**Background**
Bridge inspectors need close pictures of decks, piers and bearings that people now reach by rope or lifting platform. They need a small caged quadcopter: a four-rotor camera drone with a guard round its rotors. It flies under decks, where gusts are sudden and satellite signals fail. Crews of two carry it from a van and work at the roadside.

**Goals**
- Carry an inspection camera of 0.15 kg, with a body 48 mm wide, 44 mm high and 28 mm deep and a 1/4-20 UNC tripod thread underneath.
- Let the camera look straight up and at least 40° down, and keep it level while the aircraft leans 25° sideways.
- Hover for 12 minutes on one battery.
- Give at least 1.5 times its weight in lift, and go from full lift to full downward push within 0.2 s.
- Touch a wall at 0.8 m/s without the wall reaching a blade.
- Hold its place under a deck without satellites.
- Show its heading to a pilot standing below.

**Constraints**
- At most 1.35 m across at its widest, and 6.5 kg ready to fly.
- Being caught in light rain must not end the flight. No sealing class is asked for.
- The battery is changed without tools.
- The crew can stop all rotors by hand at the aircraft, and separately by radio.
- 30 aircraft a year. This is a premium product: reliability comes before price, but money for tooling is short.
- The maker is a small workshop that builds model helicopters. It can't pay for moulds, and it has no means of laminating carbon fibre.

# The design

**What the flight asks for**

1. **Mass and lift.** I plan on 5.0 kg. Adding up the pieces gives nearer 5.7 kg, so I size for that: 56 N, or 14 N a rotor in hover. Full thrust is set at 26 N a rotor.

2. **Rotor size.** With 400 mm rotors, 14 N needs an ideal 94 W each (disc 0.126 m², air speed 6.7 m/s), or 378 W in all. I allow 900 W from the battery for losses. Twelve minutes then take 180 Wh, and a pack of 22.2 V and 10 Ah holds 222 Wh. Rotors of 300 mm would need a third more power, 1,200 W, and empty the whole pack in 11 minutes.

**Lift that reverses in 0.2 s**

3. **Variable pitch at constant speed.** Fixed blades must stop and run backwards to push down. Two 12 g blades have about 0.0004 kg m² of inertia. Reversing them from 6,000 rpm with 0.8 N m takes 0.0004 x 1,257 / 0.8 = 0.6 s. So the speed stays constant and a servo turns the blades, which have a symmetric section.

4. **Pitch drive.** The servo's 6.25 mm crank moves a slider on the solid shaft. At ±40° the slider travels ±4 mm, and 13 mm horns turn that into ±18° of pitch. At full thrust the slider takes an estimated 40 N, or 0.25 N m at the servo, which stalls at 0.7 N m. At 1,000°/s the whole sweep takes 0.08 s. Shaft collar and rotor hub are hard stops at ±4.5 mm.

5. **Blade grips.** A blade pulls 0.012 kg x 628² x 0.11 m = 0.5 kN. With its grip that makes about 0.75 kN on a thrust bearing that stands 1.6 kN. Hub, grips and yoke are 7075; spindle and shaft are hardened, ground stainless steel.

6. **Motor.** A direct-drive outrunner of 350 rpm a volt needs 17 V for 6,000 rpm, which leaves 5 V of the pack's nominal 22.2 V for control. Full thrust takes an ideal 239 W, or 0.38 N m. The motor's 0.8 N m peak leaves room for blade drag. Two 686 bearings stand 43 mm apart between centres.

**Keeping walls off the blades**

7. **A flat ring, not a globe.** Six hoops of 6 x 1 mm tube, 1.2 m across, would add 0.96 kg. At the heavier estimate that goes over 6.5 kg, and bars would cross many of the pictures. One ring at rotor height meets upright walls and piers first. It leaves the rotors open above and below, so a girder's lower edge can pass over it. That edge would break blades and bring the aircraft down, so each rotor needs bars across its top before release. Their spacing and weight have to be worked out, and they cost hover time and some of the downward view.

8. **Ring and struts.** Four bent lobes and four straight links of 6 mm aluminium tube pass at least 40 mm outside the blade tips. Each rotor unit carries the ring on two 2.5 mm aluminium struts; nylon is some 40 times softer. Cross screws hold the lobes; the links are bonded.

**Arms and frame**

9. **Square aluminium arms.** A square tube keeps the rotor upright in a plain clamp. For a hard landing I take 400 N on one foot, an estimate for a 10 cm drop. At the clamp's edge that gives 400 N x 274 mm / 939 mm³ = 117 MPa in a 28 x 28 x 1 mm tube, before any rise at the edges of the cable holes. A 20 mm tube would reach 239 MPa, about the yield of 6061-T6.

10. **Two plates.** Each arm is squeezed in a split clamp between two 1.5 mm plates, 54.5 mm apart, with the battery between them. A thumb screw pins each arm as well.

**A camera that sees the deck**

11. **On top, ahead of the centre.** Below the body, the camera would look up through the aircraft. On a mast its lens sits 80 mm above the rotors, with open sky over it. The price is the view ahead and down: it passes between the front rotors, and a guard link crosses it about 14° below the horizontal.

12. **Two balanced axes.** Direct-drive motors of 0.06 N m give ±30° of roll and 45° down to 90° up. The roll axis lies 10 mm beside the lens, at the centre of mass, so the motor doesn't hold up weight. Four silicone dampers carry the gimbal.

**Power, signals and stopping**

13. **Wiring.** Each arm has a power pair and two control leads, on two plugs at the root. A 40 A fuse on the power board guards each pair: the pack's own protection must pass the peak current of all four, 110 A, so it could let a fault in one arm burn its leads and start a fire. The speed controller hangs under the arm and sheds its heat through a pad into an aluminium lid. The gimbal and flow sensor leads loop outside the body in open slots, so the belly comes off with them in place.

14. **Two stops.** A switch at the body opens the enable line of all four speed controllers. The radio's cut switch ends their throttle signals.

15. **Sensing and lamps.** An optical flow sensor looks down and a rangefinder looks up at the deck. Two red lamps mark the nose, two green ones the tail.

**Making 30 a year**

- Covers, mast and guard joints: sintered PA12, mostly with 1 to 2 mm walls. It needs no mould, and hollow pieces are left open so that powder gets out.
- Plates and struts: laser-cut 6061. Gimbal pieces: 5052, which bends cold; inside radius 2 mm.
- Clamps, motor mounts, hubs, grips: milled, with most features reached from two sides and cross holes drilled in jigs.
- Shafts: cut from ground bar. Spindles, collars, spacers, bearing tubes: turned.
- Arms and links: sawn tube. Lobes: two cold bends each.
- Bought: blades in matched pairs, motor kits, servos, gimbal motors, bearings, battery, camera, radios, sensors, dampers.

**Assembly and service**

1. Fit each arm tube with its sleeve, bush, grommets and speed controller.
2. Build the motor on its mount, bond the mount into the tube, with two short screws drawing it up while the epoxy sets, and plug the motor in.
3. Add slider, struts, cowl and pod, then the rotor head, and last the servo with its bracket and cover.
4. Fit power board and battery tray to the lower plate, clamp and plug in the arms, and add the upper plate.
5. Lower the shell; fit flight controller, mast, gimbal and hood; close the belly.
6. Join the guard ring and screw it to the struts. Fit blades, battery and door.

Four screws release the belly and give access to the arms' plugs. Shaft, slider sleeve, guide pin, crank slot and thrust bearings need PTFE grease.

**Check against the brief**

| Target | Verdict |
|---|---|
| Camera, 0.15 kg | Met: the cradle takes the 48 x 44 x 28 mm body on a 1/4-20 UNC screw, and even with nothing to balance it, 0.15 kg at 10 mm from the roll axis would ask only 0.015 N m of the motor's 0.06 N m |
| Up 90°, down 40° | Met: 90° and 45°, with blades and guard partly in the downward view; the buyer has to be asked whether the 95 mm gap between the front rotors shows enough |
| Level at 25° lean | Met: 30° |
| 12 minutes | To be tested; takes at least 81% of the pack, and more once the rotors have their bars |
| Lift 1.5 times weight | 104 N / 56 N = 1.86 without the bars; to be tested with them |
| Reversal in 0.2 s | To be tested; 0.08 s of servo travel |
| Wall at 0.8 m/s | Missed under girders, whose lower edge can pass over the ring and reach a blade. Upright walls are to be tested; estimate 1.0 m/s at the middle of a lobe |
| Holding place | To be tested |
| Heading | Red lamps ahead, green behind; how well they show by day is to be tested |
| 1.35 m | Met: about 1.21 m |
| 6.5 kg | To be weighed; estimate 5.7 kg without the bars over the rotors |
| Light rain | To be tested; cover seams have no gaskets |
| Battery without tools | Met: quarter-turn latch |
| Two stops | By radio: fitted, to be tested. By hand: missed, since a hand reaches the switch between two rotors, 100 mm below their blades. Before release it must move to the middle of a guard link, outside the blades, with button and lead shielded from knocks, since either can stop the rotors in flight. Its housing, the lead's way past the blades to the power board, and a plug where the guard comes off have to be worked out |
| Price | Not costed |

The model doesn't yet show two changes needed before release: it has no bars over the rotors, and its stop switch is still at the body.

Weak spots I still have to prove:

- The arms' bending modes are estimated at 70 to 90 Hz, close under the rotors' 100 Hz. Matched blades keep the shaking small. A tap test with the bars fitted must show where the modes lie; if one meets 100 Hz, the tube or the rotors' speed must change.
- The root clamps and frame, and the arm tubes at their holes, aren't proved for the hard landing. Its 400 N, 286 mm out from a clamp's middle, put some 4.8 kN on each end of the 24 mm clamp. Whether screws, plates and the tube's 1 mm wall stand that has to be worked out. Then they need a drop test.
- Without grease, the servo may not reach full pitch, and the pilot loses control. An endurance run, also in the wet, must find how long the grease lasts, so that a greasing interval can be set before release.
- A blown fuse in an arm's feed would bring the aircraft down as surely as a short. A feed peaks at 27 A, about two thirds of its fuse's 40 A. Before release a test must show that the fuse carries the motor's peaks, and that it breaks a short on a full pack.
- The motor's thin can saturates, at an estimated cost of 5% of its flux. A bench run must show that its torque still covers full thrust; if not, the can needs a thicker wall.

design.py (build123d, millimetres) builds the pieces and their assembly, and ends with product, the parts list, where each made piece names the folder of its shop programs. Its other words: bodies: what moves as one, the first standing still; joins: how the copies of a body hold; joints: a tree, each at 0 in the pose drawn; loops: pins that close a linkage; cables: drawn only; order: each copy with the way it comes from, and how far; show: about six seconds of the product at work; yearly: how many are made in a year; spec: the ratings, loads, sizes and flows of such a product; drives: what moves each axis; tools: tool points with their payload; balances: it walks, flies, swims or balances. Part 1 of 4:

FILE: design.py
"""Bridge inspection quadcopter: four variable-pitch rotors inside a flat guard ring, and a camera on top.

The body's pieces are drawn with +x to the nose and +y to the battery door, an arm's with +x outward,
a rotor unit's about its shaft. Covers keep their heights above the floor.
"""

from functools import cache
from math import copysign, cos, radians, sin, sqrt, tan

from build123d import *


# Layout
ROTOR_R = 350  # centre to rotor axis
HEADING = 225  # the nose lies between two arms
ARM_Z = 97
HUB_Z = 169
SKIN = 1  # wall of the sintered covers
GAP = 0.25  # between a cover and its neighbour
CLEAR = {2: 2.4, 2.2: 2.6, 2.5: 2.9, 3: 3.4}  # clearance holes by screw size
PITCH = {2: 0.4, 2.5: 0.45, 3: 0.5, 4: 0.7}
PILOT = 1.8  # for 2.2 thread-forming screws in nylon
FIT = 0.3  # lead-in chamfer of small seats
SEAT_PRESS = 0.01  # a main bearing's seat is N7, so much under its ring
BOND = 0.03  # play in a seat that takes retaining compound
SLIP = 0.01  # play of a ring that is pushed into place by hand
CLINCH_HOLE, CLINCH_H = 4.2, 1.5  # for self-clinching nuts M3

# Arm
TUBE, TUBE_WALL = 28, 1
TUBE_FROM, TUBE_TO = 77, 321
TUBE_PLAY = 0.3  # room for epoxy round what is bonded into the tube, whose bore comes from 25.5 to 26.5
SPIGOT = TUBE - 2 * TUBE_WALL - 2 * TUBE_PLAY
BUSH_L, BUSH_T, BUSH_BORE = 5, 1, 22.6  # covers the sawn mouth
TUBE_LOW, TUBE_TOP = ARM_Z - TUBE / 2, ARM_Z + TUBE / 2
SLEEVE, SLEEVE_FROM, SLEEVE_TO = 32, 181, 306
SLEEVE_RELIEF, SLEEVE_LAND, SLEEVE_COLLAR = 22, 16, (3, 0.5)  # the sleeve bears on its corners and its inner end; length and height of its collar
SLEEVE_SCREW_X, SLEEVE_SCREW_L = 192, 6  # its blunt tip ends flush with a clinch nut on the tube's floor, 9 below the leads
SLEEVE_SCREW_Z = TUBE_LOW + TUBE_WALL + CLINCH_H - SLEEVE_SCREW_L
LOCK_X, LOCK_Z, LOCK_HOLE = 135, 104, 4  # thumb screw that pins the tube
BOX_FROM, BOX_TO, BOX_W, BOX_LOW = 206, 295, 36, 59  # speed controller box
BOX_X = (BOX_FROM + BOX_TO) / 2
LID_T, PAD_T, PAD_GAP, BOARD_T = 1.5, 3, 2.5, 1.6  # the heat pad is squeezed into its gap
LID_HOLES, LID_DRAIN = [(x, y) for x in (-40.5, 40.5) for y in (-14, 14)], [(-40.5, 0)]
ESC_L, ESC_W, ESC_Z = 74, 32, BOX_LOW + LID_T + PAD_GAP
ESC_HOLES = [(-33, 12.5), (-33, -12.5), (33.5, 12.8), (33.5, -12.8)]
ESC_POWER, ESC_PHASES = [(-32, 4), (-32, -4)], [(33.5, y) for y in (-6.5, 0, 6.5)]  # wire holes
ESC_CONTROL = [(-20.5, y) for y in (-4.8, -8.8)]  # wire holes for throttle and enable
HEAT_PAD = (34, 28, 13)  # length, width, offset
BOX_PORT_X, BOX_GROMMET = 226, (18, 14, 22)  # hole, bore, lip: the bore passes the XT30 and XH plugs
SERVO_PORT_X, SERVO_GROMMET, GROMMET_LIP = 295, (12, 9, 15), 1.2  # the bore passes the servo's socket
MOTOR_PLUG, MOTOR_PLUG_X, MOTOR_PLUG_PITCH = (11.6, 5.2, 9), BOX_TO - SKIN, 3.5  # MR30
SERVO_PLUG, SERVO_PLUG_AT = (7.9, 3.8, 9), (294, TUBE / 2 + GAP, 114.4)  # three ways at 2.54

# Motor mount
MOUNT_H = SPIGOT
MOUNT_Z = TUBE_TOP - TUBE_WALL - MOUNT_H  # the spigot is drawn up against the tube's top wall, which sets the shaft square
MOUNT_R, MOUNT_WALL, MOUNT_FLOOR, MOUNT_CORNER, MOUNT_EDGE = 18, 2, 3, 4.5, 0.6
SPIGOT_TO, CHANNEL_W = -57, SPIGOT - 2 * MOUNT_WALL
DAM_X, DRAIN_X, DRAIN_D = TUBE_TO - ROTOR_R, -21, 6  # a wall shuts the tube against rain, which leaves by the drain and the pod's inlet
FOOT_HOLES, FOOT_TAP, FOOT_BOSS = [(-44, -9.7), (-44, 9.7)], 7, 6  # the servo bracket's screws also pin the bonded spigot
EAR_T, EAR_R = 4.5, 36  # ears that carry the struts
EAR_HOLES = [(31, 93.5), (31, 105.5)]  # radius, height
LUG_R, LUG_H = 3, 6  # the outer two take a landing: 400 N a foot after a drop of 10 cm
POD_R = 38
POD_HOLES = [(x * POD_R / sqrt(2), y * POD_R / sqrt(2)) for x in (-1, 1) for y in (-1, 1)]
GUIDE_X, GUIDE_D, GUIDE_L, GUIDE_DEEP = 21, 3, 30, 7
GUIDE_SEAT, GUIDE_CORE, GUIDE_STEP = GUIDE_D - 0.02, GUIDE_D - 0.2, MOUNT_H - GUIDE_DEEP + 0.2  # the pin is pressed down until its chamfer meets the step

# Motor
STATOR_D, STATOR_BORE, STACK, STATOR_Z, TEETH, WINDING = 46, 16, 12, 61, 12, 3
CAN_D, CAN_BORE, CAN_Z, CAN_H, MAGNETS, AIR_GAP = 53, 50.8, 57.5, 16.5, 14, 0.4
SHAFT_D, SHAFT_FROM, SHAFT_TO, SHAFT_EDGE = 6, 48, 164, 0.4  # ground to h6, for holes reamed to H7
MAIN_BEARING = (6, 13, 5)  # 686
STEM_TOP, STEM_BORE, STEM_STEP = 109, 11.5, 18
FLANGE_D, FLANGE_T, FLANGE_PCD = 31, 5, 25
FLANGE_HOLES = [(FLANGE_PCD / 2 * cos(radians(a)), FLANGE_PCD / 2 * sin(radians(a))) for a in range(45, 360, 90)]
BELL_Z, BELL_T, BELL_RIM, BELL_SPIGOT, BELL_HUB, NOSE_D = 54, 2, 47.5, 3, 12, 8
BELL_PIN_Z, BELL_PIN_D, BELL_PIN_L = 51, 2, 10
LEAD_Z, PHASE_LEAD = 76.3, 2.4  # the motor's leads, over its spinning can
VENTS, VENT_FROM, VENT_TO, SPOKE, VENT_CORNER = 6, 9, 21.5, 3.5, 2
COLLAR_D, COLLAR_H, COLLAR_NOSE, COLLAR_EDGE = 12, 6.5, 0.5, 0.3

# Pitch mechanism
# The rotors are governed at 6,000 rpm, 100 Hz, above the arms' bending modes at 70 to 90 Hz; matched blades leave 1 N of unbalance.
# A rotor lifts 14 N at 8.5 degrees and 26 N at 14; the slider then takes 40 N, and 150 N from a stalled servo.
# Each blade pulls 0.5 kN on its bolt, and with its grip 0.75 kN on a thrust bearing that stands 1.6 kN.
# Shaft, sleeve, guide pin, crank slot and thrust bearings run in PTFE grease.
ROTOR_RPM = 6000
SERVO_Z, SERVO_RANGE, CRANK = 125, 40, 6.25
SERVO_L, SERVO_W, SERVO_H, SERVO_AXIS, SERVO_EARS, SERVO_PITCH, SERVO_EAR_T = 35, 15, 29, 8, 48, 42.5, 2
SERVO_Y = SERVO_L / 2 - SERVO_AXIS  # middle of the case
SERVO_X, SERVO_NECK = -37.5, 7  # face that the ears bear on; case beyond it
SPLINE_D, SPLINE_TO, HORN_FROM, HORN_T = 5, 11, 9, 4  # from that face
CRANK_TIP = 0.8  # leads the pin into its slot
CRANK_PIN_D, CRANK_PIN_L, CRANK_BODY, CRANK_BODY_L, CRANK_THREAD, CRANK_RELIEF, TOMMY_D = 3, 13.7, 5, 8.7, 2.5, (1.9, 1.1), 2
BRACKET_T, BRACKET_FOOT, BRACKET_FOOT_T, BRACKET_W, BRACKET_TOP = 4, 15.5, 3, 50, 132
FORK_GAP, FORK_FLOOR = SERVO_L + 0.6, SERVO_Z - SERVO_W / 2 - 0.5  # where the servo lies in its bracket
SERVO_HOLES, SERVO_POST_L = [(SERVO_Y + side * SERVO_PITCH / 2, SERVO_Z) for side in (-1, 1)], 20
SLIDE_BEARING, SLIDE_SPAN = (8, 14, 4), 14  # MR148; so far apart, the crank's one-sided push puts no more than itself on each
SLIDER_Z, SLIDER_STOP = 120, 4.5
SLIDER_FLANGE_D, SLIDER_FLANGE_T = 9.4, 1
SLIDER_BORE = SHAFT_D + 0.03
RING_D, RING_H, RING_LIP, RING_TAIL = 17, 8, 12.5, 7
RING_L = SLIDE_SPAN + SLIDE_BEARING[2]
SLIDE_SPACER_D, SLIDE_SPACER_BORE, SLIDE_SPACER_L = 9.7, SLIDE_BEARING[0] + 0.1, SLIDE_SPAN - SLIDE_BEARING[2]  # between the inner rings
RING_SEAT = SLIDE_BEARING[1] + BOND
RING_LUG, RING_LUG_Y, RING_SLOT, RING_SLOT_Z = 15, (1.5, 10), 5, SERVO_Z - SLIDER_Z - SLIDER_FLANGE_T
CRANK_SLOT, GUIDE_BORE = CRANK_PIN_D + 0.1, GUIDE_D + 0.2
YOKE_H, YOKE_BOSS, YOKE_D, YOKE_ARM = 8, 2, 12, 6
YOKE_Z = SLIDER_Z + SLIDER_FLANGE_T + RING_L + YOKE_BOSS
YOKE_BORE = SLIDE_BEARING[0] + BOND  # bonded, since a press would close the thin sleeve on the shaft
PITCH_ARM, EYE_R, LINK_T = 13, 3.5, 3
LINK_LOW = YOKE_Z + YOKE_H / 2
LINK_L = HUB_Z - LINK_LOW
SHOULDER_D, SHOULDER_L = 3, 3.2
HUB_W, HUB_FROM, HUB_TO, HUB_CHAMFER, HUB_BOLT_Z, HUB_BOLT_D = 12, 156, 177, 1, 160.5, 2.6
SLIDER_L = HUB_FROM - SLIDER_STOP - SLIDER_Z
SPINDLE_D, SPINDLE_L, SPINDLE_SCREW, SPINDLE_THREAD, SPINDLE_WASHER = 6, 50, 4, 8.5, (4.3, 9, 0.8)
SPINDLE_GROUND = SPINDLE_D - SLIP
GRIP_BEARING, THRUST_H, SHIM = (6, 12, 4), 4.5, 0.5  # MR126, F6-12M
GRIP_SEAT = GRIP_BEARING[1] + SLIP
GRIP_FROM, END_FLOAT = 7.5, 0.1  # the two grips centre the spindle within their float; its set screw goes in after them
HUB_L = 2 * (GRIP_FROM - SHIM) - END_FLOAT
GRIP_TO, GRIP_W, GRIP_H, GRIP_LIP, GRIP_LIP_BORE, GRIP_HORN_T, FORK_FROM = 47, 15, 17.5, 2, 9, 4.5, 32
YOKE_FACE = GRIP_FROM - SHOULDER_L
GRIP_SPACER_D, GRIP_SPACER_BORE = GRIP_BEARING[1] - 0.1, GRIP_LIP_BORE
GRIP_SPACER_L = SPINDLE_L / 2 - GRIP_FROM - GRIP_LIP - 2 * GRIP_BEARING[2] - THRUST_H - SHIM
BLADE_BOLT_X, BLADE_BOLT_D, BLADE_TIP, BLADE_ROOT_R, BLADE_ROOT_T = 41, 4.1, 200, 7.5, 5
BLADE_SPACER_D, BLADE_SPACER_T = 12, 3.8  # they fill the fork, which is wide enough for the bearings to pass between flat cheeks
FORK_W = BLADE_ROOT_T + 2 * BLADE_SPACER_T + 0.1
BLADE_BOLT_L, BLADE_BOLT_PLAIN = 24, 16.5  # the plain shank spans the fork, and is bent to 260 MPa at most
BLADE_EDGE = 0.6
BLADE_ROWS = [(52, 15.6, 4.4, 7.8), (72, 38, 4, 11), (150, 36, 3.2, 10.5), (BLADE_TIP, 30, 2.6, 8)]  # radius, chord, thickness, nose

# Pod: height, lobe reach, outer lobe reach, half lobe width, lobe root x and y
POD_ROWS = [(46, 35, 42, 11, 28, 18), (60, 48, 49, 14, 34, 19), (82, 54, 57, 17, 39, 23)]
POD_WALL, POD_COLLAR = 1.4, 6  # the inlet ends 2 under the spinning bell
POD_INLET, POD_RIBS, POD_SEAT, POD_GROOVE, POD_SLOT, POD_BLEND = 52, 18, 78, 5, 3.5, 3
FOOT_ROWS = [(3.5, [(20, 0), (19, 10), (16, 19), (17, 21), (22, 21), (27, 17), (29, 11)]),  # height, half outline
             (30, [(25, 0), (22, 15), (9, 27), (10, 30), (18, 28), (28, 18), (37, 11)]),
             (52, [(25, 0), (17, 19), (-8, 30), (-7, 38), (11, 39), (30, 18), (44, 12)])]
FOOT_ROOM = [(8, [(28.5, 10), (25.5, 16), (21, 20), (19.5, 18.5), (22, 11.5), (23, 4)]),
             (30, [(35, 10), (27, 16.5), (17.5, 26), (14, 25), (23.5, 16), (26.5, 4)]),
             (49, [(39.5, 10), (28.5, 16.5), (11, 33), (5, 29.5), (20.5, 21.5), (28.5, 4)])]
FOOT_PAD, PAD_HOLES, PAD_HOLE_D = (24, 26, 5, 5), [(0, y) for y in (-7, 0, 7)], 2  # place, length, width, thickness; holes that soften it
COWL_ROWS = [(82.25, 87), (102, 85), (122, 78), (137, 68), (148, 52)]  # height, across flats
COWL_MOUTH, COWL_BOSS_TOP, COWL_BLEND = 42, 98, 6
COWL_VENTS, COWL_VENT_D = [(-7, 112), (-7, 122)], 3
COVER_FROM, COVER_TO, COVER_END, COVER_Y, COVER_Z = -64, -24, -14, (-18, 37), (99, 135)

# Guard
STRUT_ANGLE, STRUT_T = 75, 2.5
STRUT_OUTLINE = [(25, 89), (38, 89), (42, 83), (44, 83), (52, 96), (75, 102), (130, 107), (263, 110), (275.5, 130), (275.5, 166),
                 (269.3, 166), (269.3, 158), (261, 158), (258, 146), (243, 125), (95, 131), (39, 132), (36, 116), (25, 110)]
GUARD_Z, NODE_R, KNEE = 164, 264, 29  # each joint is an S with a knee to either side of its strut
ROD_D, ROD_WALL, ROD_BEND = 6, 1, 25
NODE_D, NODE_END, NODE_WEB, NODE_DEEP, SOCKET_FROM, SOCKET_TO, SOCKET_TAPER = 10, 8.4, 5, 18, 7, 25, 12
NODE_HOLES, NODE_SLOT, NODE_CHEEK, NODE_BOSS = [(272.3, 150), (272.3, 161)], STRUT_T + 0.3, 3, 6.5  # radius and height of the screws through the strut's tip
NODE_DOTS, NODE_DOT_D = [(x, z) for side in (1, -1) for x, z in ((side * 11, -10), (side * 17, -8))], 2.5
LOBE_PIN, LOBE_PIN_D = 7, 2.4  # a cross screw, so far from each end, lets a lobe be changed alone
SKEW = STRUT_ANGLE - 45
LOBE_R = NODE_R * cos(radians(SKEW)) + KNEE * sin(radians(SKEW))  # rotor axis to each side of its lobe
LOBE_SIDE = LOBE_R * tan(radians(22.5))
LOBE_END = NODE_R * sin(radians(SKEW)) - KNEE * cos(radians(SKEW)) - SOCKET_FROM  # past the middle of the slanted side
TIE_R = ROTOR_R / sqrt(2) + NODE_R * cos(radians(SKEW)) - KNEE * sin(radians(SKEW))
TIE_L = 2 * (ROTOR_R / sqrt(2) - NODE_R * sin(radians(SKEW)) - KNEE * cos(radians(SKEW)) - SOCKET_FROM)

# Frame
PLATE_T, LOWER_Z, UPPER_Z, LOWER_AF, UPPER_AF = 1.5, 77.5, 133.5, 200, 190
DECK_Z = LOWER_Z + PLATE_T
CLAMP_X, CLAMP_L, CLAMP_W, CLAMP_SLIT, CAP_TOP, CAP_WEB = 88, 24, 41, 1, 114, (8, 24)
CLAMP_HOLES = [(x, y) for x in (-7, 7) for y in (-17.3, 17.3)]
CLAMP_NOTCH, SADDLE_WINDOW, CAP_NOTCH = 7, (14, 20), (9, 16)  # lighten them
TUBE_STOP = (2.5, 12, 3)  # length, width, height: the arm slides home against it
CAP_HOLES = [(0, -8), (0, 8)]
ROOT_CHANNEL, CAP_FOOT, CLAMP_TAP, CAP_TAP = TUBE + 0.4, ARM_Z + CLAMP_SLIT / 2, 7.5, 7.5  # the tube comes up to 28.3 wide
BATTERY, BATTERY_PLAY, BATTERY_GUIDE = (70, 184, 51), 0.5, (15, 0.2)  # wedges take the play down over the last 15
BATTERY_FROM = -87
BATTERY_TO = BATTERY_FROM + BATTERY[1]
FOAM_X, FOAM_W, FOAM_L, FOAM_T = 30, 5, 50, 3  # strips that press the battery down with three times its weight
SHIELD_W, SHIELD_L, SHIELD_T = 54, 82, 0.5  # keeps the upper plate's nuts off the pack
TRAY_T, TRAY_H, TRAY_END, TRAY_END_T = 1.2, 14, 48, 2  # the high end wall stops the plug of a pack that is upside down
BATTERY_Z = DECK_Z + TRAY_T
PLUG_Z, PLUG, PLUG_L, PLUG_LEAD_IN = 92, (28, 14), 9, 1  # AS150U
PLUG_HOLES = [(-20, PLUG_Z), (20, PLUG_Z)]
STANDOFF_L = 15
PDB_HOLES = [(x, y) for x in (-42, 42) for y in (-14, 14)]
PDB_W, PDB_CORNER, PDB_Z = 124, 76, LOWER_Z - STANDOFF_L - BOARD_T
OUTLET_X, POWER_Y, CONTROL_Y, XT30_PITCH = 69.5, 7, -7, 5  # sockets under each tube's mouth, reached with the belly off
FUSE, FUSE_AT = (10, 3, 3), (58, POWER_Y + XT30_PITCH / 2)  # in line with each power socket's positive pole
PDB_INLET = [(-7, -50), (7, -50)]
PDB_LAMP_X = 57  # these sockets and the switch's face down
PDB_PORTS = {"avionics": (-52, 0), "video": (52, 0), "gimbal": (53, -24), "flow": (-53, -24), "switch": (0, 57)}
FC_W, FC_HOLES, FC_MOUNT = 56, [(x, y) for x in (-23, 23) for y in (-23, 23)], 8
FC_Z = UPPER_Z + PLATE_T + FC_MOUNT
FC_PORTS = {"power": (-23, -6), "receiver": (-23, 12), "radio": (23, 0), "satellite": (-8, 23), "range": (8, 23)}
GH_PITCH = 1.25  # JST GH
SWITCH_WAYS = 5  # the safety switch's GH plug fits no other socket; its two cores take the outer ways
RADIO_X, VIDEO_RADIO, RECEIVER = 72, (26, 36, 14), (22, 34, 10)

# Body
BODY_AF, SHELL_Z, ROOF_Z, ROOF_T = 212, 77, 136, 1
BELLY_ROWS = [(42, 110), (48, 188), (SHELL_Z - GAP, BODY_AF)]  # height, across flats
BELLY_HOLES = [(x, y) for x in (-86, 86) for y in (-26, 26)]
SHROUD_TOP, SHROUD_TO, SHROUD_TIP, SHROUD_W, SHROUD_END_W, TONGUE_Z = 116, 137, 147, 47, 38, 71
LAMP_X, LENS_L, LENS_W, LENS_H, LENS_FLANGE, LENS_RIM, LENS_BEVEL = 125, 26, (22, 28), 7.3, 1.5, 1.5, 2.5
LENS_POCKET = (14, 2.5)  # diameter, depth
LAMP_BOARD, LAMP_SOCKET_X = (26, 24), -8
DOOR_W, DOOR_Z, DOOR_T = 90, (83, 135), 2
DOORWAY_W, DOORWAY_TOP, LINTEL_T = BATTERY[0] + 2, 132.2, 2
HINGE_Y, HINGE_Z, HINGE_R, HINGE_X, DOOR_OPEN = 109.3, 76.8, 3, (37.2, 42.6), 150  # along the door's lower edge; the shell's two lugs
LATCH_Z, LATCH_WING, LATCH_TURN = 118, (26, 3.5, 5), 90  # length, width, height
LATCH_D, LATCH_FLATS, LATCH_KEY, LATCH_HUB = 7.8, 5.6, 1.6, 12
CAM_W, CAM_REACH, CAM_T, CAM_HUB = 8, 16.5, 3, 15
WAVE_BORE, WAVE_D, WAVE_T, WAVE_GAP = 8.2, 14, 0.15, 0.6  # the wave washer is 1.1 high when free, and pushes with 25 N
CAM_Y = BODY_AF / 2 - LINTEL_T
RIB_Y, RIB_W, RIB_H = (-39, 0, 39), 4, 5
SENSOR_X, SENSOR_D, SENSOR_Z = -144, 54, (70, 90)
SENSOR_HOLES = [(SENSOR_X, -15), (SENSOR_X, 15)]
BULKHEAD = 6.35  # SMA, 1/4-36
WHIP_AT, WHIP_L, WHIP_DIP = (32, 89), 110, 50
STICK_AT, STICK_L, STICK_RISE = (-30, 126), 72, 7
SWITCH_Y, SWITCH_Z = 96, 66
LOOP_PORT, LOOP_SLOT = (87, -56, 64), 3.5  # the cable loops at nose and tail lie in slots that are open to the belly's rim
# Hood: height, rear, front, half width, corner
HOOD_ROWS = [(ROOF_Z, -52, 44, 52, 16), (211, -38, 36, 44, 12), (224, -34, 38, 84, 8), (236, -34, 38, 84, 8)]
HOOD_LID_ROWS = [(236, -34, 38, 84, 8), (256, -32, 30, 80, 10), (268, -28, 16, 68, 12)]
HOOD_HOLES = [(x, y) for x in (-21, 20) for y in (-37, 37)]
HOOD_LUG_T = 4
HOOD_LID_HOLES = [(2, -74), (2, 74)]
LID_RIB_Y, LID_RIB_T, LID_RIB_H = (-22, 0, 22), 1.6, 10  # carry the antenna's stalk
GPS_X, GPS_Z, GPS_D, GPS_H, STALK_D = -13, 311, 48, 22, 12
RANGE_AT, RANGE_SIZE = (-6, 42), (18, 34, 14)  # upward rangefinder

# Camera mount
MAST_ROWS = [(ROOF_Z, 66, 98, 20, 5), (190, 60, 84, 20, 5)]
MAST_HOLES = [(52, -20), (52, 20), (88, -26), (88, 26)]
MAST_FOOT_T, MAST_FORK_T, MAST_WALL = 3.5, 4.5, 2
DAMPER_D, DAMPER_H = 15, 14
DAMPERS, FORK_ARM = [(74, -34), (74, 34), (110, -54), (110, 54)], 16
GIMBAL_Z, GIMBAL_T = MAST_ROWS[1][0] + DAMPER_H, 2
CAMERA_X, CAMERA_Z = 112, 249
CAMERA_BODY, CAMERA_BACK, CAMERA_LENS, TRIPOD_X = (28, 48, 44), -20, (42, 25), -6
GIMBAL_D, GIMBAL_H, GIMBAL_PCD = 28, 12, 16
GIMBAL_HOLES = [(GIMBAL_PCD / 2 * cos(radians(a)), GIMBAL_PCD / 2 * sin(radians(a))) for a in range(45, 360, 90)]
TILT_Y, ROLL_X = 28, -37  # rotor faces, from the camera's centre
ROLL_Y = 10  # the roll axis passes through the centre of mass of all that it carries
STEADIER, STEADIER_AT = (20, 16, 4), (-6, 15)  # gimbal controller with its gyro, under the cradle
ROLL_RANGE, TILT_RANGE, STOP_R, STOP_SLOT, STOP_POST_L = 30, (-45, 90), 17, 3.2, 10
POST_W, POST_WINDOW, ARM_W = 42, (26, 16), 24
PILOT_CAMERA, PILOT_X, PILOT_Z = 19, 106, 156


def polar(r, angle):
    return r * cos(radians(angle)), r * sin(radians(angle))


def figure(points, plane=Plane.XY, radius=0):
    """A flat outline through the points, its corners rounded."""
    area = sum(a[0] * b[1] - a[1] * b[0] for a, b in zip(points, points[1:] + points[:1]))
    with BuildSketch(plane) as sketch:
        Polygon(*(points if area > 0 else points[::-1]), align=None)
        if radius:
            fillet(sketch.vertices(), radius)
    return sketch.sketch


def rounded(length, width, radius):
    with BuildSketch() as outline:
        RectangleRounded(length, width, radius)
    return outline.sketch


def level(z):
    return Plane.XY.offset(z)


def octagon(across, z=0, radius=0):
    return figure([polar(across / 2 / cos(radians(22.5)), 22.5 + a) for a in range(0, 360, 45)], level(z), radius)


def facets(z, rear, front, half, corner, inset=0):
    """A rectangle with cut corners."""
    rear, front, half, corner = rear + inset, front - inset, half - inset, corner - 0.6 * inset
    return figure(both_sides([(front, half - corner), (front - corner, half), (rear + corner, half), (rear, half - corner)]), level(z))


def both_sides(half):
    return half + [(x, -y) for x, y in reversed(half) if y]


def block(x, y, z, mode=Mode.ADD):
    """A box between pairs of limits."""
    with Locations((sum(x) / 2, sum(y) / 2, sum(z) / 2)):
        Box(x[1] - x[0], y[1] - y[0], z[1] - z[0], mode=mode)


def posts(points, d, span, plane=Plane.XY, mode=Mode.ADD):
    """Round bosses at the points, between two heights over the plane."""
    with Locations(*[plane.location * Pos(x, y, sum(span) / 2) for x, y in points]):
        Cylinder(d / 2, abs(span[1] - span[0]), mode=mode)


def bores(points, d, span, plane=Plane.XY):
    posts(points, d, span, plane, Mode.SUBTRACT)


def tapped_holes(points, d, mouth, length):
    """Blind threads, signed along z, with the core hole that runs on under the tap."""
    bores(points, d, (mouth, mouth + length))
    bores(points, d - PITCH[d], (mouth, mouth + length + copysign(1.5 * PITCH[d], length)))


def lead_in(d, z, way, size=FIT, plane=Plane.XY):
    """The chamfer in the mouth of a bore on the plane's axis; way is 1 if the mouth faces up."""
    with Locations(plane.location * Pos(0, 0, z - way * size / 2) * Rot(90 - 90 * way, 0, 0)):
        Cone(d / 2, d / 2 + size, size, mode=Mode.SUBTRACT)


def turned(profile):
    """Revolves a half section of (radius, height) about z."""
    revolve(figure(profile, Plane.XZ), Axis.Z)


def about(size):
    return -size / 2, size / 2


CENTRE = [(0, 0)]
ALONG_X = Plane.YZ  # points are (y, z)
ALONG_Y = Plane.XZ  # points are (x, z); heights count toward -y
ARMS_IN_BODY = [Rot(0, 0, 90 * k - HEADING) for k in range(4)]


def under_arms(points):
    """Points of one arm's frame, repeated at all four in the body's."""
    return [tuple((arm * Pos(x, y)).position)[:2] for arm in ARMS_IN_BODY for x, y in points]


# ---------------------------------------------------------------- arm


def make_arm_tube():
    with BuildPart() as tube:
        with BuildSketch(ALONG_X.offset(TUBE_FROM)):
            RectangleRounded(TUBE, TUBE, TUBE_WALL)
            Rectangle(TUBE - 2 * TUBE_WALL, TUBE - 2 * TUBE_WALL, mode=Mode.SUBTRACT)
        extrude(amount=TUBE_TO - TUBE_FROM)
        for at, way, d in tube_holes():
            bores(CENTRE, d, (0, 2 * TUBE_WALL), Plane(at, z_dir=way))
    return tube.part


def tube_holes():
    """Place on the outside, direction and diameter of each plain hole in the arm tube."""
    half = TUBE / 2
    return [((LOCK_X, half, LOCK_Z - ARM_Z), (0, -1, 0), LOCK_HOLE),
            ((SERVO_PORT_X, 0, half), (0, 0, -1), SERVO_GROMMET[0]),
            ((BOX_PORT_X, 0, -half), (0, 0, 1), BOX_GROMMET[0]),
            ((SLEEVE_SCREW_X, 0, -half), (0, 0, 1), CLINCH_HOLE),
            *[((ROTOR_R + x, y, half), (0, 0, -1), CLEAR[2.5]) for x, y in FOOT_HOLES]]


def make_tube_bush():
    """z = 0 is the tube's end, and +z runs into it."""
    with BuildPart() as bush:
        extrude(rounded(SPIGOT, SPIGOT, 2), BUSH_L)
        chamfer(bush.faces().sort_by(Axis.Z)[-1].edges(), FIT)
        extrude(rounded(TUBE - 0.6, TUBE - 0.6, 2), -BUSH_T)
        extrude(level(-BUSH_T) * rounded(BUSH_BORE, BUSH_BORE, 3), BUSH_L + BUSH_T, mode=Mode.SUBTRACT)
        fillet(bush.faces().sort_by(Axis.Z)[0].inner_wires()[0].edges(), BUSH_T)
    return bush.part


def make_arm_sleeve():
    low, top, floor = ARM_Z - SLEEVE / 2, ARM_Z + SLEEVE / 2, BOX_LOW + LID_T
    room, seat, hollow = TUBE + 2 * GAP, ESC_Z + BOARD_T, SLEEVE / 2 - SKIN
    lid_holes, board_holes = ([(BOX_X + x, y) for x, y in holes] for holes in (LID_HOLES, ESC_HOLES))
    (collar_l, collar_h), (plug_w, plug_h, _), (shelf_x, shelf_y, shelf_z) = SLEEVE_COLLAR, MOTOR_PLUG, SERVO_PLUG_AT
    relieved, shelf = (SLEEVE_FROM + SLEEVE_LAND, SLEEVE_TO), shelf_z - SERVO_PLUG[1] / 2
    with BuildPart() as sleeve:
        extrude(ALONG_X.offset(SLEEVE_FROM) * Pos(0, ARM_Z) * rounded(SLEEVE + 2 * collar_h, SLEEVE + 2 * collar_h, 3 + collar_h), collar_l)
        chamfer(sleeve.faces().sort_by(Axis.X)[0].edges(), 0.8)
        extrude(ALONG_X.offset(SLEEVE_FROM + collar_l) * Pos(0, ARM_Z) * rounded(SLEEVE, SLEEVE, 3), SLEEVE_TO - SLEEVE_FROM - collar_l)
        with BuildSketch(level(floor)):
            with Locations((BOX_X, 0)):
                RectangleRounded(BOX_TO - BOX_FROM, BOX_W, 3)
        extrude(amount=TUBE_LOW + 2 - floor)
        block((BOX_TO - SKIN, BOX_TO + 3), about(plug_w + 2.6), (LEAD_Z - plug_h / 2 - 1.3, low))  # holds the motor's socket
        posts([(SLEEVE_SCREW_X, 0)], 7, (SLEEVE_SCREW_Z, low))
        block((SLEEVE_FROM, SLEEVE_TO), about(room), (ARM_Z - room / 2, ARM_Z + room / 2), Mode.SUBTRACT)
        block(relieved, about(2 * hollow), (ARM_Z - SLEEVE_RELIEF / 2, ARM_Z + SLEEVE_RELIEF / 2), Mode.SUBTRACT)
        block(relieved, about(SLEEVE_RELIEF), (ARM_Z, ARM_Z + hollow), Mode.SUBTRACT)
        extrude(level(floor) * Pos(BOX_X, 0) * rounded(BOX_TO - BOX_FROM - 2 * SKIN, BOX_W - 2 * SKIN, 3 - SKIN), low - floor, mode=Mode.SUBTRACT)
        block((BOX_FROM + SKIN, BOX_TO - SKIN), about(room - 2), (floor, ARM_Z), Mode.SUBTRACT)
        posts(lid_holes, 6.4, (floor, low))
        posts(board_holes, 5.4, (seat, low))
        for x, y in board_holes:  # webs to the wall
            block((x - 1, x + 1), sorted((y, y / abs(y) * (BOX_W / 2 - SKIN))), (seat, low))
        bores(lid_holes, PILOT, (floor, floor + 8))
        bores(board_holes, PILOT, (seat, seat + 8))
        block((BOX_TO - 3, BOX_TO + 3), about(plug_w + 0.2), (LEAD_Z - plug_h / 2 - 0.1, LEAD_Z + plug_h / 2 + 0.1), Mode.SUBTRACT)
        block((ROTOR_R + COVER_FROM + SKIN, SLEEVE_TO), about(room), (ARM_Z, top), Mode.SUBTRACT)  # servo bracket
        block((shelf_x - 5, shelf_x + 5), (shelf_y, shelf_y + SERVO_PLUG[2]), (shelf - 3, shelf))  # carries the servo's socket
        block((shelf_x - 5, shelf_x + 5), (shelf_y, shelf_y + SERVO_PLUG[2]), (shelf, top), Mode.SUBTRACT)
        bores([(SLEEVE_SCREW_X, 0)], CLEAR[3], (SLEEVE_SCREW_Z, ARM_Z))
    return sleeve.part


def make_controller_lid():
    with BuildPart() as lid:
        extrude(rounded(BOX_TO - BOX_FROM, BOX_W, 3), LID_T)
        bores(LID_HOLES + LID_DRAIN, CLEAR[2.2], (0, LID_T))
    return lid.part


def make_heat_pad():
    with BuildPart() as pad:
        extrude(rounded(*HEAT_PAD[:2], 2), PAD_T)
    return pad.part


def board(outline, *holes):
    """A bare board; holes are pairs of points and a diameter."""
    with BuildPart() as bare:
        extrude(outline, BOARD_T)
        for points, d in holes:
            bores(points, d, (0, BOARD_T))
    return bare.part


def make_speed_controller():
    return board(rounded(ESC_L, ESC_W, 2), (ESC_HOLES, 2.5), (ESC_POWER + ESC_PHASES, 2.5))


# ---------------------------------------------------------------- motor


def strut_plane(side):
    """The middle plane of a strut: x outward along it, y up."""
    out = Vector(*polar(1, side * STRUT_ANGLE))
    return Plane((0, 0, 0), x_dir=out, z_dir=out.cross(Vector(0, 0, 1)))


def mount_outline(with_lugs):
    with BuildSketch() as outline:
        Circle(MOUNT_R)
        with Locations((SPIGOT_TO / 2, 0)):
            Rectangle(-SPIGOT_TO, SPIGOT)
        chamfer(outline.vertices().group_by(Axis.X)[0], MOUNT_EDGE)
        with Locations((GUIDE_X / 2, 0)):
            SlotCenterToCenter(GUIDE_X, GUIDE_D + 4)
        for side in (1, -1):
            with Locations(Rot(0, 0, side * STRUT_ANGLE) * Pos(EAR_R / 2, side * (STRUT_T + EAR_T) / 2)):
                Rectangle(EAR_R, EAR_T)
        if with_lugs:
            for angle in (45, -45):
                SlotCenterToCenter(2 * POD_R, 2 * LUG_R, rotation=angle)
        offset(amount=MOUNT_CORNER)
        offset(amount=-MOUNT_CORNER)
    return outline.sketch


def mount_pocket():
    """The room round the bearing tube, up to the dam."""
    with BuildSketch() as pocket:
        Circle(MOUNT_R - MOUNT_WALL)
        with Locations(((DAM_X + MOUNT_WALL / 2) / 2, 0)):
            RectangleRounded(-DAM_X - MOUNT_WALL / 2, CHANNEL_W, MOUNT_CORNER)
    return pocket.sketch


def mount_channel():
    """The gap between the spigot's two prongs, drawn on past their ends."""
    start, end = SPIGOT_TO - 16, DAM_X - MOUNT_WALL / 2
    with BuildSketch() as channel:
        with Locations(((start + end) / 2, 0)):
            Rectangle(end - start, CHANNEL_W)
        with Locations(*FOOT_HOLES):
            Circle(FOOT_BOSS / 2, mode=Mode.SUBTRACT)
        offset(amount=-MOUNT_CORNER)
        offset(amount=MOUNT_CORNER)
    return channel.sketch


def make_motor_mount():
    with BuildPart() as mount:
        extrude(mount_outline(False), MOUNT_H)
        extrude(mount_outline(True), LUG_H)
        for face in (mount.faces().sort_by(Axis.Z)[k] for k in (0, -1)):  # clear the corners of the tube's bore, and lead the spigot in
            chamfer(face.edges(), MOUNT_EDGE)
        extrude(level(MOUNT_FLOOR) * mount_pocket(), MOUNT_H, mode=Mode.SUBTRACT)
        extrude(mount_channel(), MOUNT_H, mode=Mode.SUBTRACT)
        bores(CENTRE, STATOR_BORE, (0, MOUNT_FLOOR))
        bores([(DRAIN_X, 0)], DRAIN_D, (0, MOUNT_FLOOR))
        bores(FLANGE_HOLES, CLEAR[3], (0, MOUNT_FLOOR))
        bores(POD_HOLES, CLEAR[2.2], (0, LUG_H))
        bores([(GUIDE_X, 0)], GUIDE_SEAT, (GUIDE_STEP, MOUNT_H))
        bores([(GUIDE_X, 0)], GUIDE_CORE, (GUIDE_STEP - 1, MOUNT_H))
        tapped_holes(FOOT_HOLES, 2.5, MOUNT_H, -FOOT_TAP)
        for side in (1, -1):
            bores([(r, z - MOUNT_Z) for r, z in EAR_HOLES], 3, (-side * STRUT_T / 2, -side * (STRUT_T / 2 + EAR_T + 1)), strut_plane(side))
    return mount.part


def stem_profile():
    """Outside of the bearing tube, from the stator's end up."""
    r, flange = STATOR_BORE / 2 - 0.02, MOUNT_Z - STATOR_Z
    return [(r - 0.3, 0), (r, 0.3), (r, STACK), (STEM_STEP / 2, STACK), (STEM_STEP / 2, flange - FLANGE_T), (FLANGE_D / 2, flange - FLANGE_T),
            (FLANGE_D / 2, flange), (r, flange), (r, STEM_TOP - STATOR_Z - 0.3), (r - 0.3, STEM_TOP - STATOR_Z)]


def seat_profile():
    """A main bearing's seat, from its mouth to its shoulder."""
    seat, wide = MAIN_BEARING[1] - SEAT_PRESS, MAIN_BEARING[2]
    return [(seat / 2 + FIT, 0), (seat / 2, FIT), (seat / 2, wide), (STEM_BORE / 2, wide)]


def make_bearing_tube():
    length = STEM_TOP - STATOR_Z
    with BuildPart() as tube:
        turned(stem_profile() + [(r, length - z) for r, z in seat_profile()] + seat_profile()[::-1])
        bores(FLANGE_HOLES, 3, (MOUNT_Z - STATOR_Z - FLANGE_T, MOUNT_Z - STATOR_Z))
    return tube.part


def make_stator():
    with BuildPart() as stator:
        with BuildSketch():
            Circle(STATOR_D / 2)
            Circle(STATOR_D / 2 - 1.5, mode=Mode.SUBTRACT)
            with PolarLocations(STATOR_D / 2, TEETH, 180 / TEETH):
                Rectangle(5, 2, mode=Mode.SUBTRACT)
            with PolarLocations(STATOR_D / 2 - 7, TEETH):
                Rectangle(12, 3.5)
            Circle(STATOR_BORE / 2 + 3.5)
            Circle(STATOR_BORE / 2, mode=Mode.SUBTRACT)
        extrude(amount=STACK)
    return stator.part


def make_windings():
    r = STATOR_D / 2
    with BuildPart() as coil:
        with BuildSketch(ALONG_X.offset(r - 11)):
            RectangleRounded(5.6, STACK + 2 * WINDING - 2, 2)
        with BuildSketch(ALONG_X.offset(r - 2.2)):
            RectangleRounded(9.6, STACK + 2 * WINDING, 3.5)
        loft()
        Box(STATOR_D, 3.5, STACK, mode=Mode.SUBTRACT)
    with BuildPart() as windings:
        with Locations((0, 0, STACK / 2)), PolarLocations(0, TEETH):
            add(coil.part)
        posts(CENTRE, 2 * r - 15, (STACK + 1, STACK + WINDING))  # the ring of wire that joins the coils
        bores(CENTRE, 2 * r - 21, (STACK, STACK + WINDING))
        block((2 - r, 6 - r), about(16), (STACK + 1.5, STACK + 5))  # the three leads leave here
    return windings.part


def make_magnet_ring():
    with BuildPart() as ring:
        with BuildSketch(level(STATOR_Z - CAN_Z)):
            Circle(CAN_BORE / 2 + 0.5)
            Circle(STATOR_D / 2 + AIR_GAP, mode=Mode.SUBTRACT)
            with PolarLocations(CAN_BORE / 2, MAGNETS):
                Rectangle(8, 2, mode=Mode.SUBTRACT)
        extrude(amount=STACK)
        with BuildSketch():
            Circle(CAN_D / 2)
            Circle(CAN_BORE / 2, mode=Mode.SUBTRACT)
        extrude(amount=CAN_H)
    return ring.part


def bell_vent():
    """One of the bell's cooling windows, on +x."""
    with BuildSketch() as vent:
        with Locations((SPOKE / 2 / sin(radians(180 / VENTS)), 0)):
            Polygon((0, 0), polar(CAN_D, -180 / VENTS), polar(CAN_D, 180 / VENTS), align=None)
        Circle(VENT_TO, mode=Mode.INTERSECT)
        Circle(VENT_FROM, mode=Mode.SUBTRACT)
        fillet(vent.vertices(), VENT_CORNER)
    return vent.sketch


def bell_hub():
    """The bell's underside, from the hub's end to the rim."""
    low = SHAFT_FROM - BELL_Z
    return [(BELL_HUB / 2 - 0.5, low), (BELL_HUB / 2, low + 0.5), (BELL_HUB / 2, 0), (CAN_D / 2 - 1, 0), (CAN_D / 2, 1)]


def bell_rim():
    """The shoulder and spigot that the magnet ring is glued to."""
    rim, spigot = CAN_Z - BELL_Z, CAN_BORE / 2 - 0.025
    return [(CAN_D / 2, rim), (spigot, rim), (spigot, rim + BELL_SPIGOT - 0.3), (spigot - 0.3, rim + BELL_SPIGOT)]


def make_motor_bell():
    low, top, bore = SHAFT_FROM - BELL_Z, STATOR_Z - BELL_Z, SHAFT_D / 2
    with BuildPart() as bell:
        turned([(bore, low), *bell_hub(), *bell_rim(), (BELL_RIM / 2, bell_rim()[-1][1]), (BELL_RIM / 2, BELL_T), (NOSE_D / 2, BELL_T), (NOSE_D / 2, top), (bore, top)])
        for k in range(VENTS):
            extrude(bell_vent().rotate(Axis.Z, 360 / VENTS * k), BELL_T, mode=Mode.SUBTRACT)
        bores([(0, BELL_PIN_Z - BELL_Z)], BELL_PIN_D, about(BELL_HUB), ALONG_Y)
    return bell.part


def make_rotor_shaft():
    with BuildPart() as shaft:
        posts(CENTRE, SHAFT_D, (0, SHAFT_TO - SHAFT_FROM))
        chamfer(shaft.edges().filter_by(GeomType.CIRCLE), SHAFT_EDGE)
        bores([(0, BELL_PIN_Z - SHAFT_FROM)], BELL_PIN_D, about(SHAFT_D), ALONG_Y)
        bores([(0, HUB_BOLT_Z - SHAFT_FROM)], HUB_BOLT_D, about(SHAFT_D), ALONG_Y)
    return shaft.part


def make_shaft_collar():
    r = COLLAR_D / 2
    with BuildPart() as collar:
        turned([(SHAFT_D / 2, 0), (NOSE_D / 2, 0), (NOSE_D / 2, COLLAR_NOSE), (r, COLLAR_NOSE), (r, COLLAR_H - COLLAR_EDGE), (r - COLLAR_EDGE, COLLAR_H), (SHAFT_D / 2, COLLAR_H)])
        bores([(0, (COLLAR_H + COLLAR_NOSE) / 2)], 3, (0, r), ALONG_X)
    return collar.part


# ---------------------------------------------------------------- pitch mechanism and head


def sleeve_profile():
    r = SLIDE_BEARING[0] / 2
    return [(SLIDER_FLANGE_D / 2, SLIDER_FLANGE_T), (r, SLIDER_FLANGE_T), (r, SLIDER_L - 0.3), (r - 0.3, SLIDER_L)]


def make_slider_sleeve():
    with BuildPart() as sleeve:
        turned([(SLIDER_BORE / 2, 0), (SLIDER_FLANGE_D / 2, 0), *sleeve_profile(), (SLIDER_BORE / 2, SLIDER_L)])
    return sleeve.part


def make_slider_spacer():
    with BuildPart() as spacer:
        posts(CENTRE, SLIDE_SPACER_D, (0, SLIDE_SPACER_L))
        bores(CENTRE, SLIDE_SPACER_BORE, (0, SLIDE_SPACER_L))
    return spacer.part


def ring_outline():
    with BuildSketch() as outline:
        Circle(RING_D / 2)
        with Locations((GUIDE_X / 2, 0)):
            SlotCenterToCenter(GUIDE_X, RING_TAIL)
        Polygon((-RING_LUG, RING_LUG_Y[0]), (0, RING_LUG_Y[0]), (0, RING_D / 2 - 1), (-RING_LUG + RING_SLOT + 2, RING_LUG_Y[1]), (-RING_LUG, RING_LUG_Y[1]), align=None)
        offset(amount=3.2)
        offset(amount=-3.2)
    return outline.sketch


def make_slider_ring():
    wide = SLIDE_BEARING[2]
    with BuildPart() as ring:
        extrude(ring_outline(), RING_H)
        posts(CENTRE, RING_D, (RING_H, RING_L))
        bores(CENTRE, RING_LIP, (0, RING_L))
        for mouth, way in ((0, -1), (RING_L, 1)):
            bores(CENTRE, RING_SEAT, (mouth, mouth - way * wide))
            lead_in(RING_SEAT, mouth, way)
        bores([(GUIDE_X, 0)], GUIDE_BORE, (0, RING_H))
        block((-RING_LUG, RING_SLOT - RING_LUG), about(2 * RING_D), (RING_SLOT_Z - CRANK_SLOT / 2, RING_SLOT_Z + CRANK_SLOT / 2), Mode.SUBTRACT)
    return ring.part


def yoke_outline():
    with BuildSketch() as outline:
        Circle(YOKE_D / 2)
        with PolarLocations(0, 2), Locations((YOKE_FACE - YOKE_ARM / 2, (PITCH_ARM + EYE_R) / 2)):
            RectangleRounded(YOKE_ARM, PITCH_ARM + EYE_R, 1)
        offset(amount=3.2)
        offset(amount=-3.2)
    return outline.sketch


def make_pitch_yoke():
    with BuildPart() as yoke:
        extrude(yoke_outline(), YOKE_H)
        posts(CENTRE, SLIDER_FLANGE_D, (-YOKE_BOSS, 0))
        bores(CENTRE, YOKE_BORE, (-YOKE_BOSS, YOKE_H))
        bores([(y, YOKE_H / 2) for y in (-PITCH_ARM, PITCH_ARM)], 2, about(YOKE_D), ALONG_X)
    return yoke.part


def make_pitch_link():
    with BuildPart() as link:
        with BuildSketch():
            SlotCenterToCenter(LINK_L, 2 * EYE_R)
            with GridLocations(LINK_L, 0, 2, 1):
                Circle(SHOULDER_D / 2, mode=Mode.SUBTRACT)
        extrude(amount=LINK_T)
    return link.part


def hub_outline():
    return rounded(HUB_L, HUB_W, 1.5)


def make_rotor_hub():
    low, top = HUB_FROM - HUB_Z, HUB_TO - HUB_Z
    with BuildPart() as hub:
        extrude(level(low) * hub_outline(), top - low)
        chamfer(hub.faces().sort_by(Axis.Z)[-1].edges(), HUB_CHAMFER)
        bores(CENTRE, SHAFT_D, (low, SHAFT_TO - HUB_Z + 1))
        lead_in(SHAFT_D, low, -1)
        bores(CENTRE, SPINDLE_D, about(HUB_L), ALONG_X)
        for way in (1, -1):
            lead_in(SPINDLE_D, way * HUB_L / 2, way, plane=ALONG_X)
        bores(CENTRE, 3, (0, top))
        bores([(0, HUB_BOLT_Z - HUB_Z)], HUB_BOLT_D, (0, HUB_W), ALONG_Y)
        bores([(0, HUB_BOLT_Z - HUB_Z)], 2.5, (-HUB_W, 0), ALONG_Y)
    return hub.part


def make_spindle():
    with BuildPart() as spindle:
        posts(CENTRE, SPINDLE_GROUND, about(SPINDLE_L))
        chamfer(spindle.edges().filter_by(GeomType.CIRCLE), FIT)
        for end in (1, -1):
            tapped_holes(CENTRE, SPINDLE_SCREW, end * SPINDLE_L / 2, -end * SPINDLE_THREAD)
    return spindle.part


def grip_outline(with_horn):
    with BuildSketch() as outline:
        RectangleRounded(GRIP_W, GRIP_H, 4)
        if with_horn:
            with Locations((PITCH_ARM / 2, 0)):
                SlotCenterToCenter(PITCH_ARM, 2 * EYE_R)
            offset(amount=6.2)
            offset(amount=-6.2)
    return outline.sketch


def make_blade_grip():
    """z runs outward along the spindle, x to the pitch horn."""
    length = GRIP_TO - GRIP_FROM
    with BuildPart() as grip:
        extrude(grip_outline(False), length)
        extrude(grip_outline(True), GRIP_HORN_T)
        bores(CENTRE, GRIP_SEAT, (GRIP_LIP, length))
        lead_in(GRIP_SEAT, FORK_FROM - GRIP_FROM, 1)
        bores(CENTRE, GRIP_LIP_BORE, (0, GRIP_LIP))
        bores([(PITCH_ARM, 0)], 2, (0, GRIP_HORN_T))
        block(about(GRIP_W), about(FORK_W), (FORK_FROM - GRIP_FROM, length), Mode.SUBTRACT)
        bores([(0, BLADE_BOLT_X - GRIP_FROM)], BLADE_BOLT_D, about(GRIP_H), ALONG_Y)
    return grip.part


def make_grip_spacer():
    with BuildPart() as spacer:
        posts(CENTRE, GRIP_SPACER_D, (0, GRIP_SPACER_L))
        bores(CENTRE, GRIP_SPACER_BORE, (0, GRIP_SPACER_L))
    return spacer.part


def make_blade_spacer():
    with BuildPart() as spacer:
        posts(CENTRE, BLADE_SPACER_D, (0, BLADE_SPACER_T))
        bores(CENTRE, BLADE_BOLT_D, (0, BLADE_SPACER_T))
    return spacer.part


def blade_section(r, chord, thick, nose, root=False):
    """A symmetric section with a blunt trailing edge; at the root it is nearly rectangular."""
    stations = (0.01, 0.05, 0.15, 0.3, 0.5, 0.75, 1)
    heights = (0.5, 0.85, 1, 1, 1, 0.98, 0.8) if root else (0.28, 0.59, 0.89, 1, 0.89, 0.58, 0.22)
    top = [(nose - chord * s, max(thick * h, BLADE_EDGE) / 2) for s, h in zip(stations, heights)]
    tail = (nose - chord - 0.1, 0)
    with BuildSketch(ALONG_X.offset(r - BLADE_BOLT_X)) as section:
        with BuildLine():
            Spline((nose, 0), *top)
            Line(top[-1], tail)
            mirror(about=Plane.XZ)
        make_face()
    return section.sketch


def make_blade():
    """Its origin is the bolt; +y is the leading edge, and turned over it serves the other sense."""
    neck = BLADE_ROWS[0][0] - BLADE_BOLT_X
    with BuildPart() as blade:
        loft([blade_section(*row, root=k == 0) for k, row in enumerate(BLADE_ROWS)], ruled=True)
        with BuildSketch():
            Circle(BLADE_ROOT_R)
            with Locations((neck / 2 + 0.5, 0)):
                Rectangle(neck + 1, 2 * BLADE_ROOT_R)
        extrude(amount=BLADE_ROOT_T / 2, both=True)
        bores(CENTRE, BLADE_BOLT_D, about(BLADE_ROOT_T))
    return blade.part

def bent_angle(corner, legs, t, plane, span):
    """The section of a sheet bent square, inside radius t: its outer corner, and how far each leg reaches (signed)."""
    (u, v), (a, b) = corner, legs
    du, dv = t * a / abs(a), t * b / abs(b)
    with BuildSketch(plane.offset(span[0])) as section:
        add(figure([(u, v), (u + a, v), (u + a, v + dv), (u + du, v + dv), (u + du, v + b), (u, v + b)]))
        for point, radius in (((u, v), 2 * t), ((u + du, v + dv), t)):
            fillet(section.vertices().sort_by_distance((*point, 0))[0], radius)
    return section.sketch


def bracket_outline(with_foot):
    with BuildSketch() as outline:
        with Locations((BRACKET_T / 2, SERVO_Y)):
            Rectangle(BRACKET_T, BRACKET_W)
        if with_foot:
            with Locations((-BRACKET_FOOT / 2, 0)):
                Rectangle(BRACKET_FOOT, TUBE - 0.5)
            with Locations((SERVO_PORT_X - ROTOR_R - SERVO_X, 0)):
                Circle(SERVO_GROMMET[2] / 2 + 0.5, mode=Mode.SUBTRACT)
            offset(amount=3.2)
            offset(amount=-3.2)
    return outline.sketch


def make_servo_bracket():
    """Its origin is on the tube's top, under the face that the servo bears on."""
    top = BRACKET_TOP - TUBE_TOP
    with BuildPart() as bracket:
        extrude(bracket_outline(False), top)
        extrude(bracket_outline(True), BRACKET_FOOT_T)
        block((0, BRACKET_T), (SERVO_Y - FORK_GAP / 2, SERVO_Y + FORK_GAP / 2), (FORK_FLOOR - TUBE_TOP, top), Mode.SUBTRACT)
        bores([(y, z - TUBE_TOP) for y, z in SERVO_HOLES], 2.5, (0, BRACKET_T), ALONG_X)
        bores([(x - SERVO_X, y) for x, y in FOOT_HOLES], CLEAR[2.5], (0, BRACKET_FOOT_T))
    return bracket.part


def crank_journal():
    """From the pin's tip to its body."""
    r = CRANK_PIN_D / 2
    return [(r - CRANK_TIP, CRANK_PIN_L), (r, CRANK_PIN_L - CRANK_TIP), (r, CRANK_BODY_L), (CRANK_BODY / 2, CRANK_BODY_L)]


def crank_stud():
    """From the thread's tip to the shoulder that bears on the horn."""
    r = CRANK_THREAD / 2
    return [(r - 0.3, -HORN_T), (r, 0.3 - HORN_T), (r, 0), (CRANK_BODY / 2, 0)]


def make_crank_pin():
    """Screwed into the servo's horn with a tommy bar."""
    neck, wide = CRANK_RELIEF
    with BuildPart() as pin:
        turned([(0, -HORN_T), *crank_stud(), *crank_journal()[::-1], (0, CRANK_PIN_L)])
        turned_away = figure([(neck / 2, -wide), (CRANK_BODY / 2, -wide), (CRANK_BODY / 2, 0), (neck / 2, 0)], Plane.XZ)
        revolve(turned_away, Axis.Z, mode=Mode.SUBTRACT)
        bores([(0, CRANK_BODY_L / 2)], TOMMY_D, about(CRANK_BODY), ALONG_Y)
    return pin.part


def make_servo_case():
    """Its origin is on the output's axis, in the face of the ears."""
    with BuildPart() as case:
        block((SERVO_NECK - SERVO_H, SERVO_NECK), (-SERVO_AXIS, SERVO_L - SERVO_AXIS), about(SERVO_W))
        fillet(case.edges().filter_by(Axis.X), 1)
        block((-SERVO_EAR_T, 0), (SERVO_Y - SERVO_EARS / 2, SERVO_Y + SERVO_EARS / 2), about(SERVO_W - 2))
        posts(CENTRE, 11, (SERVO_NECK, SERVO_NECK + 1.5), ALONG_X)
        bores(CENTRE, SPLINE_D + 0.06, (0, HORN_FROM), ALONG_X)
        bores([(SERVO_Y + y, 0) for y in about(SERVO_PITCH)], CLEAR[2.5], (-SERVO_EAR_T, 0), ALONG_X)
    return case.part


def make_servo_output():
    with BuildPart() as output:
        with BuildSketch(ALONG_X.offset(HORN_FROM)):
            with Locations((CRANK / 2, 0)):
                SlotCenterToCenter(CRANK, 6)
            Circle(4.2)
        extrude(amount=HORN_T)
        posts(CENTRE, SPLINE_D, (0.1, SPLINE_TO), ALONG_X)
        posts(CENTRE, 4, (HORN_FROM + HORN_T, HORN_FROM + HORN_T + 1.2), ALONG_X)  # the horn's screw
        bores([(CRANK, 0)], CRANK_THREAD, (HORN_FROM, HORN_FROM + HORN_T), ALONG_X)
    return output.part


# ---------------------------------------------------------------- pod, cowl and servo cover


def pod_section(z, reach, outer, half, x, y, inset=0):
    reach, outer, half, x, y = reach - inset, outer - inset, half - 0.8 * inset, x - 0.7 * inset, y - 0.9 * inset
    return figure(both_sides([(outer, half), (x, y), (y, x), (half, reach), (-half, reach), (-y, x), (-x, y), (-reach, half)]), level(z), POD_BLEND)


def make_pod():
    low, top, wall = POD_ROWS[0][0], POD_ROWS[-1][0], POD_WALL
    pad_x, pad_l, pad_w, pad_t = FOOT_PAD
    with BuildPart() as skin:
        loft([pod_section(*row) for row in POD_ROWS])
    with BuildPart() as bosses:
        with Locations((0, 0, (low + top) / 2)), PolarLocations(POD_R + 3, 4, 45):
            Box(POD_GROOVE + 2 * wall + 6, POD_GROOVE + 2 * wall, top - low)
        block((-60, -CAN_D / 2 - 2.5), about(22), (LEAD_Z - PHASE_LEAD / 2 - 2, LEAD_Z - PHASE_LEAD / 2))  # keeps the leads off the can
        add(skin.part, mode=Mode.INTERSECT)
        posts(POD_HOLES, 2 * LUG_R, (top - 1, MOUNT_Z))
    with BuildPart() as pod:
        add(skin.part)
        loft([figure(both_sides(half), level(z)) for z, half in FOOT_ROWS])
        loft([pod_section(low + wall, *POD_ROWS[0][1:], inset=wall / 2), *[pod_section(*row, inset=wall) for row in POD_ROWS[1:]]], mode=Mode.SUBTRACT)
        loft([figure(both_sides(half), level(z)) for z, half in FOOT_ROOM], mode=Mode.SUBTRACT)
        add(bosses.part)
        posts(CENTRE, POD_INLET + 2 * wall, (low, low + POD_COLLAR))
        bores(CENTRE, POD_INLET, (low, top))
        with Locations((0, 0, low + POD_COLLAR / 2)), PolarLocations(POD_INLET / 2 - 1.5, POD_RIBS):
            Box(4, 2.2, POD_COLLAR)
        bores(POD_HOLES, POD_GROOVE, (low, POD_SEAT))
        with Locations((0, 0, POD_SEAT - 9)), PolarLocations(POD_R + 5, 4, 45):
            Box(10, POD_SLOT, 18, mode=Mode.SUBTRACT)
        bores(POD_HOLES, CLEAR[2.2], (POD_SEAT, MOUNT_Z))
        block((-60, -40), about(SLEEVE + 2 * GAP), (ARM_Z - SLEEVE / 2 - GAP, top), Mode.SUBTRACT)
        block((-60, -41), about(MOTOR_PLUG[0] + 3.2), (LEAD_Z - MOTOR_PLUG[1] / 2 - 1.6, top), Mode.SUBTRACT)  # the motor's plug
        with BuildSketch():
            with Locations((pad_x, 0)):
                SlotOverall(pad_l + 0.2, pad_w + 0.2, rotation=90)
        extrude(amount=pad_t, mode=Mode.SUBTRACT)
    return pod.part


def make_foot_pad():
    with BuildPart() as pad:
        with BuildSketch():
            SlotOverall(*FOOT_PAD[1:3], rotation=90)
        extrude(amount=FOOT_PAD[3])
        bores(PAD_HOLES, PAD_HOLE_D, (0, FOOT_PAD[3]))
    return pad.part


def cover_section(x, inset=0):
    (y0, y1), (z0, z1) = COVER_Y, COVER_Z
    return figure([(y0 + inset, z0 + inset), (y1 - inset, z0 + inset), (y1 - inset, z1 - inset), (y0 + inset, z1 - inset)], ALONG_X.offset(x), 2 - inset)


def dome(grow=0):
    with BuildPart() as solid:
        loft([octagon(across + 2 * grow, z, COWL_BLEND + grow) for z, across in COWL_ROWS])
    return solid.part
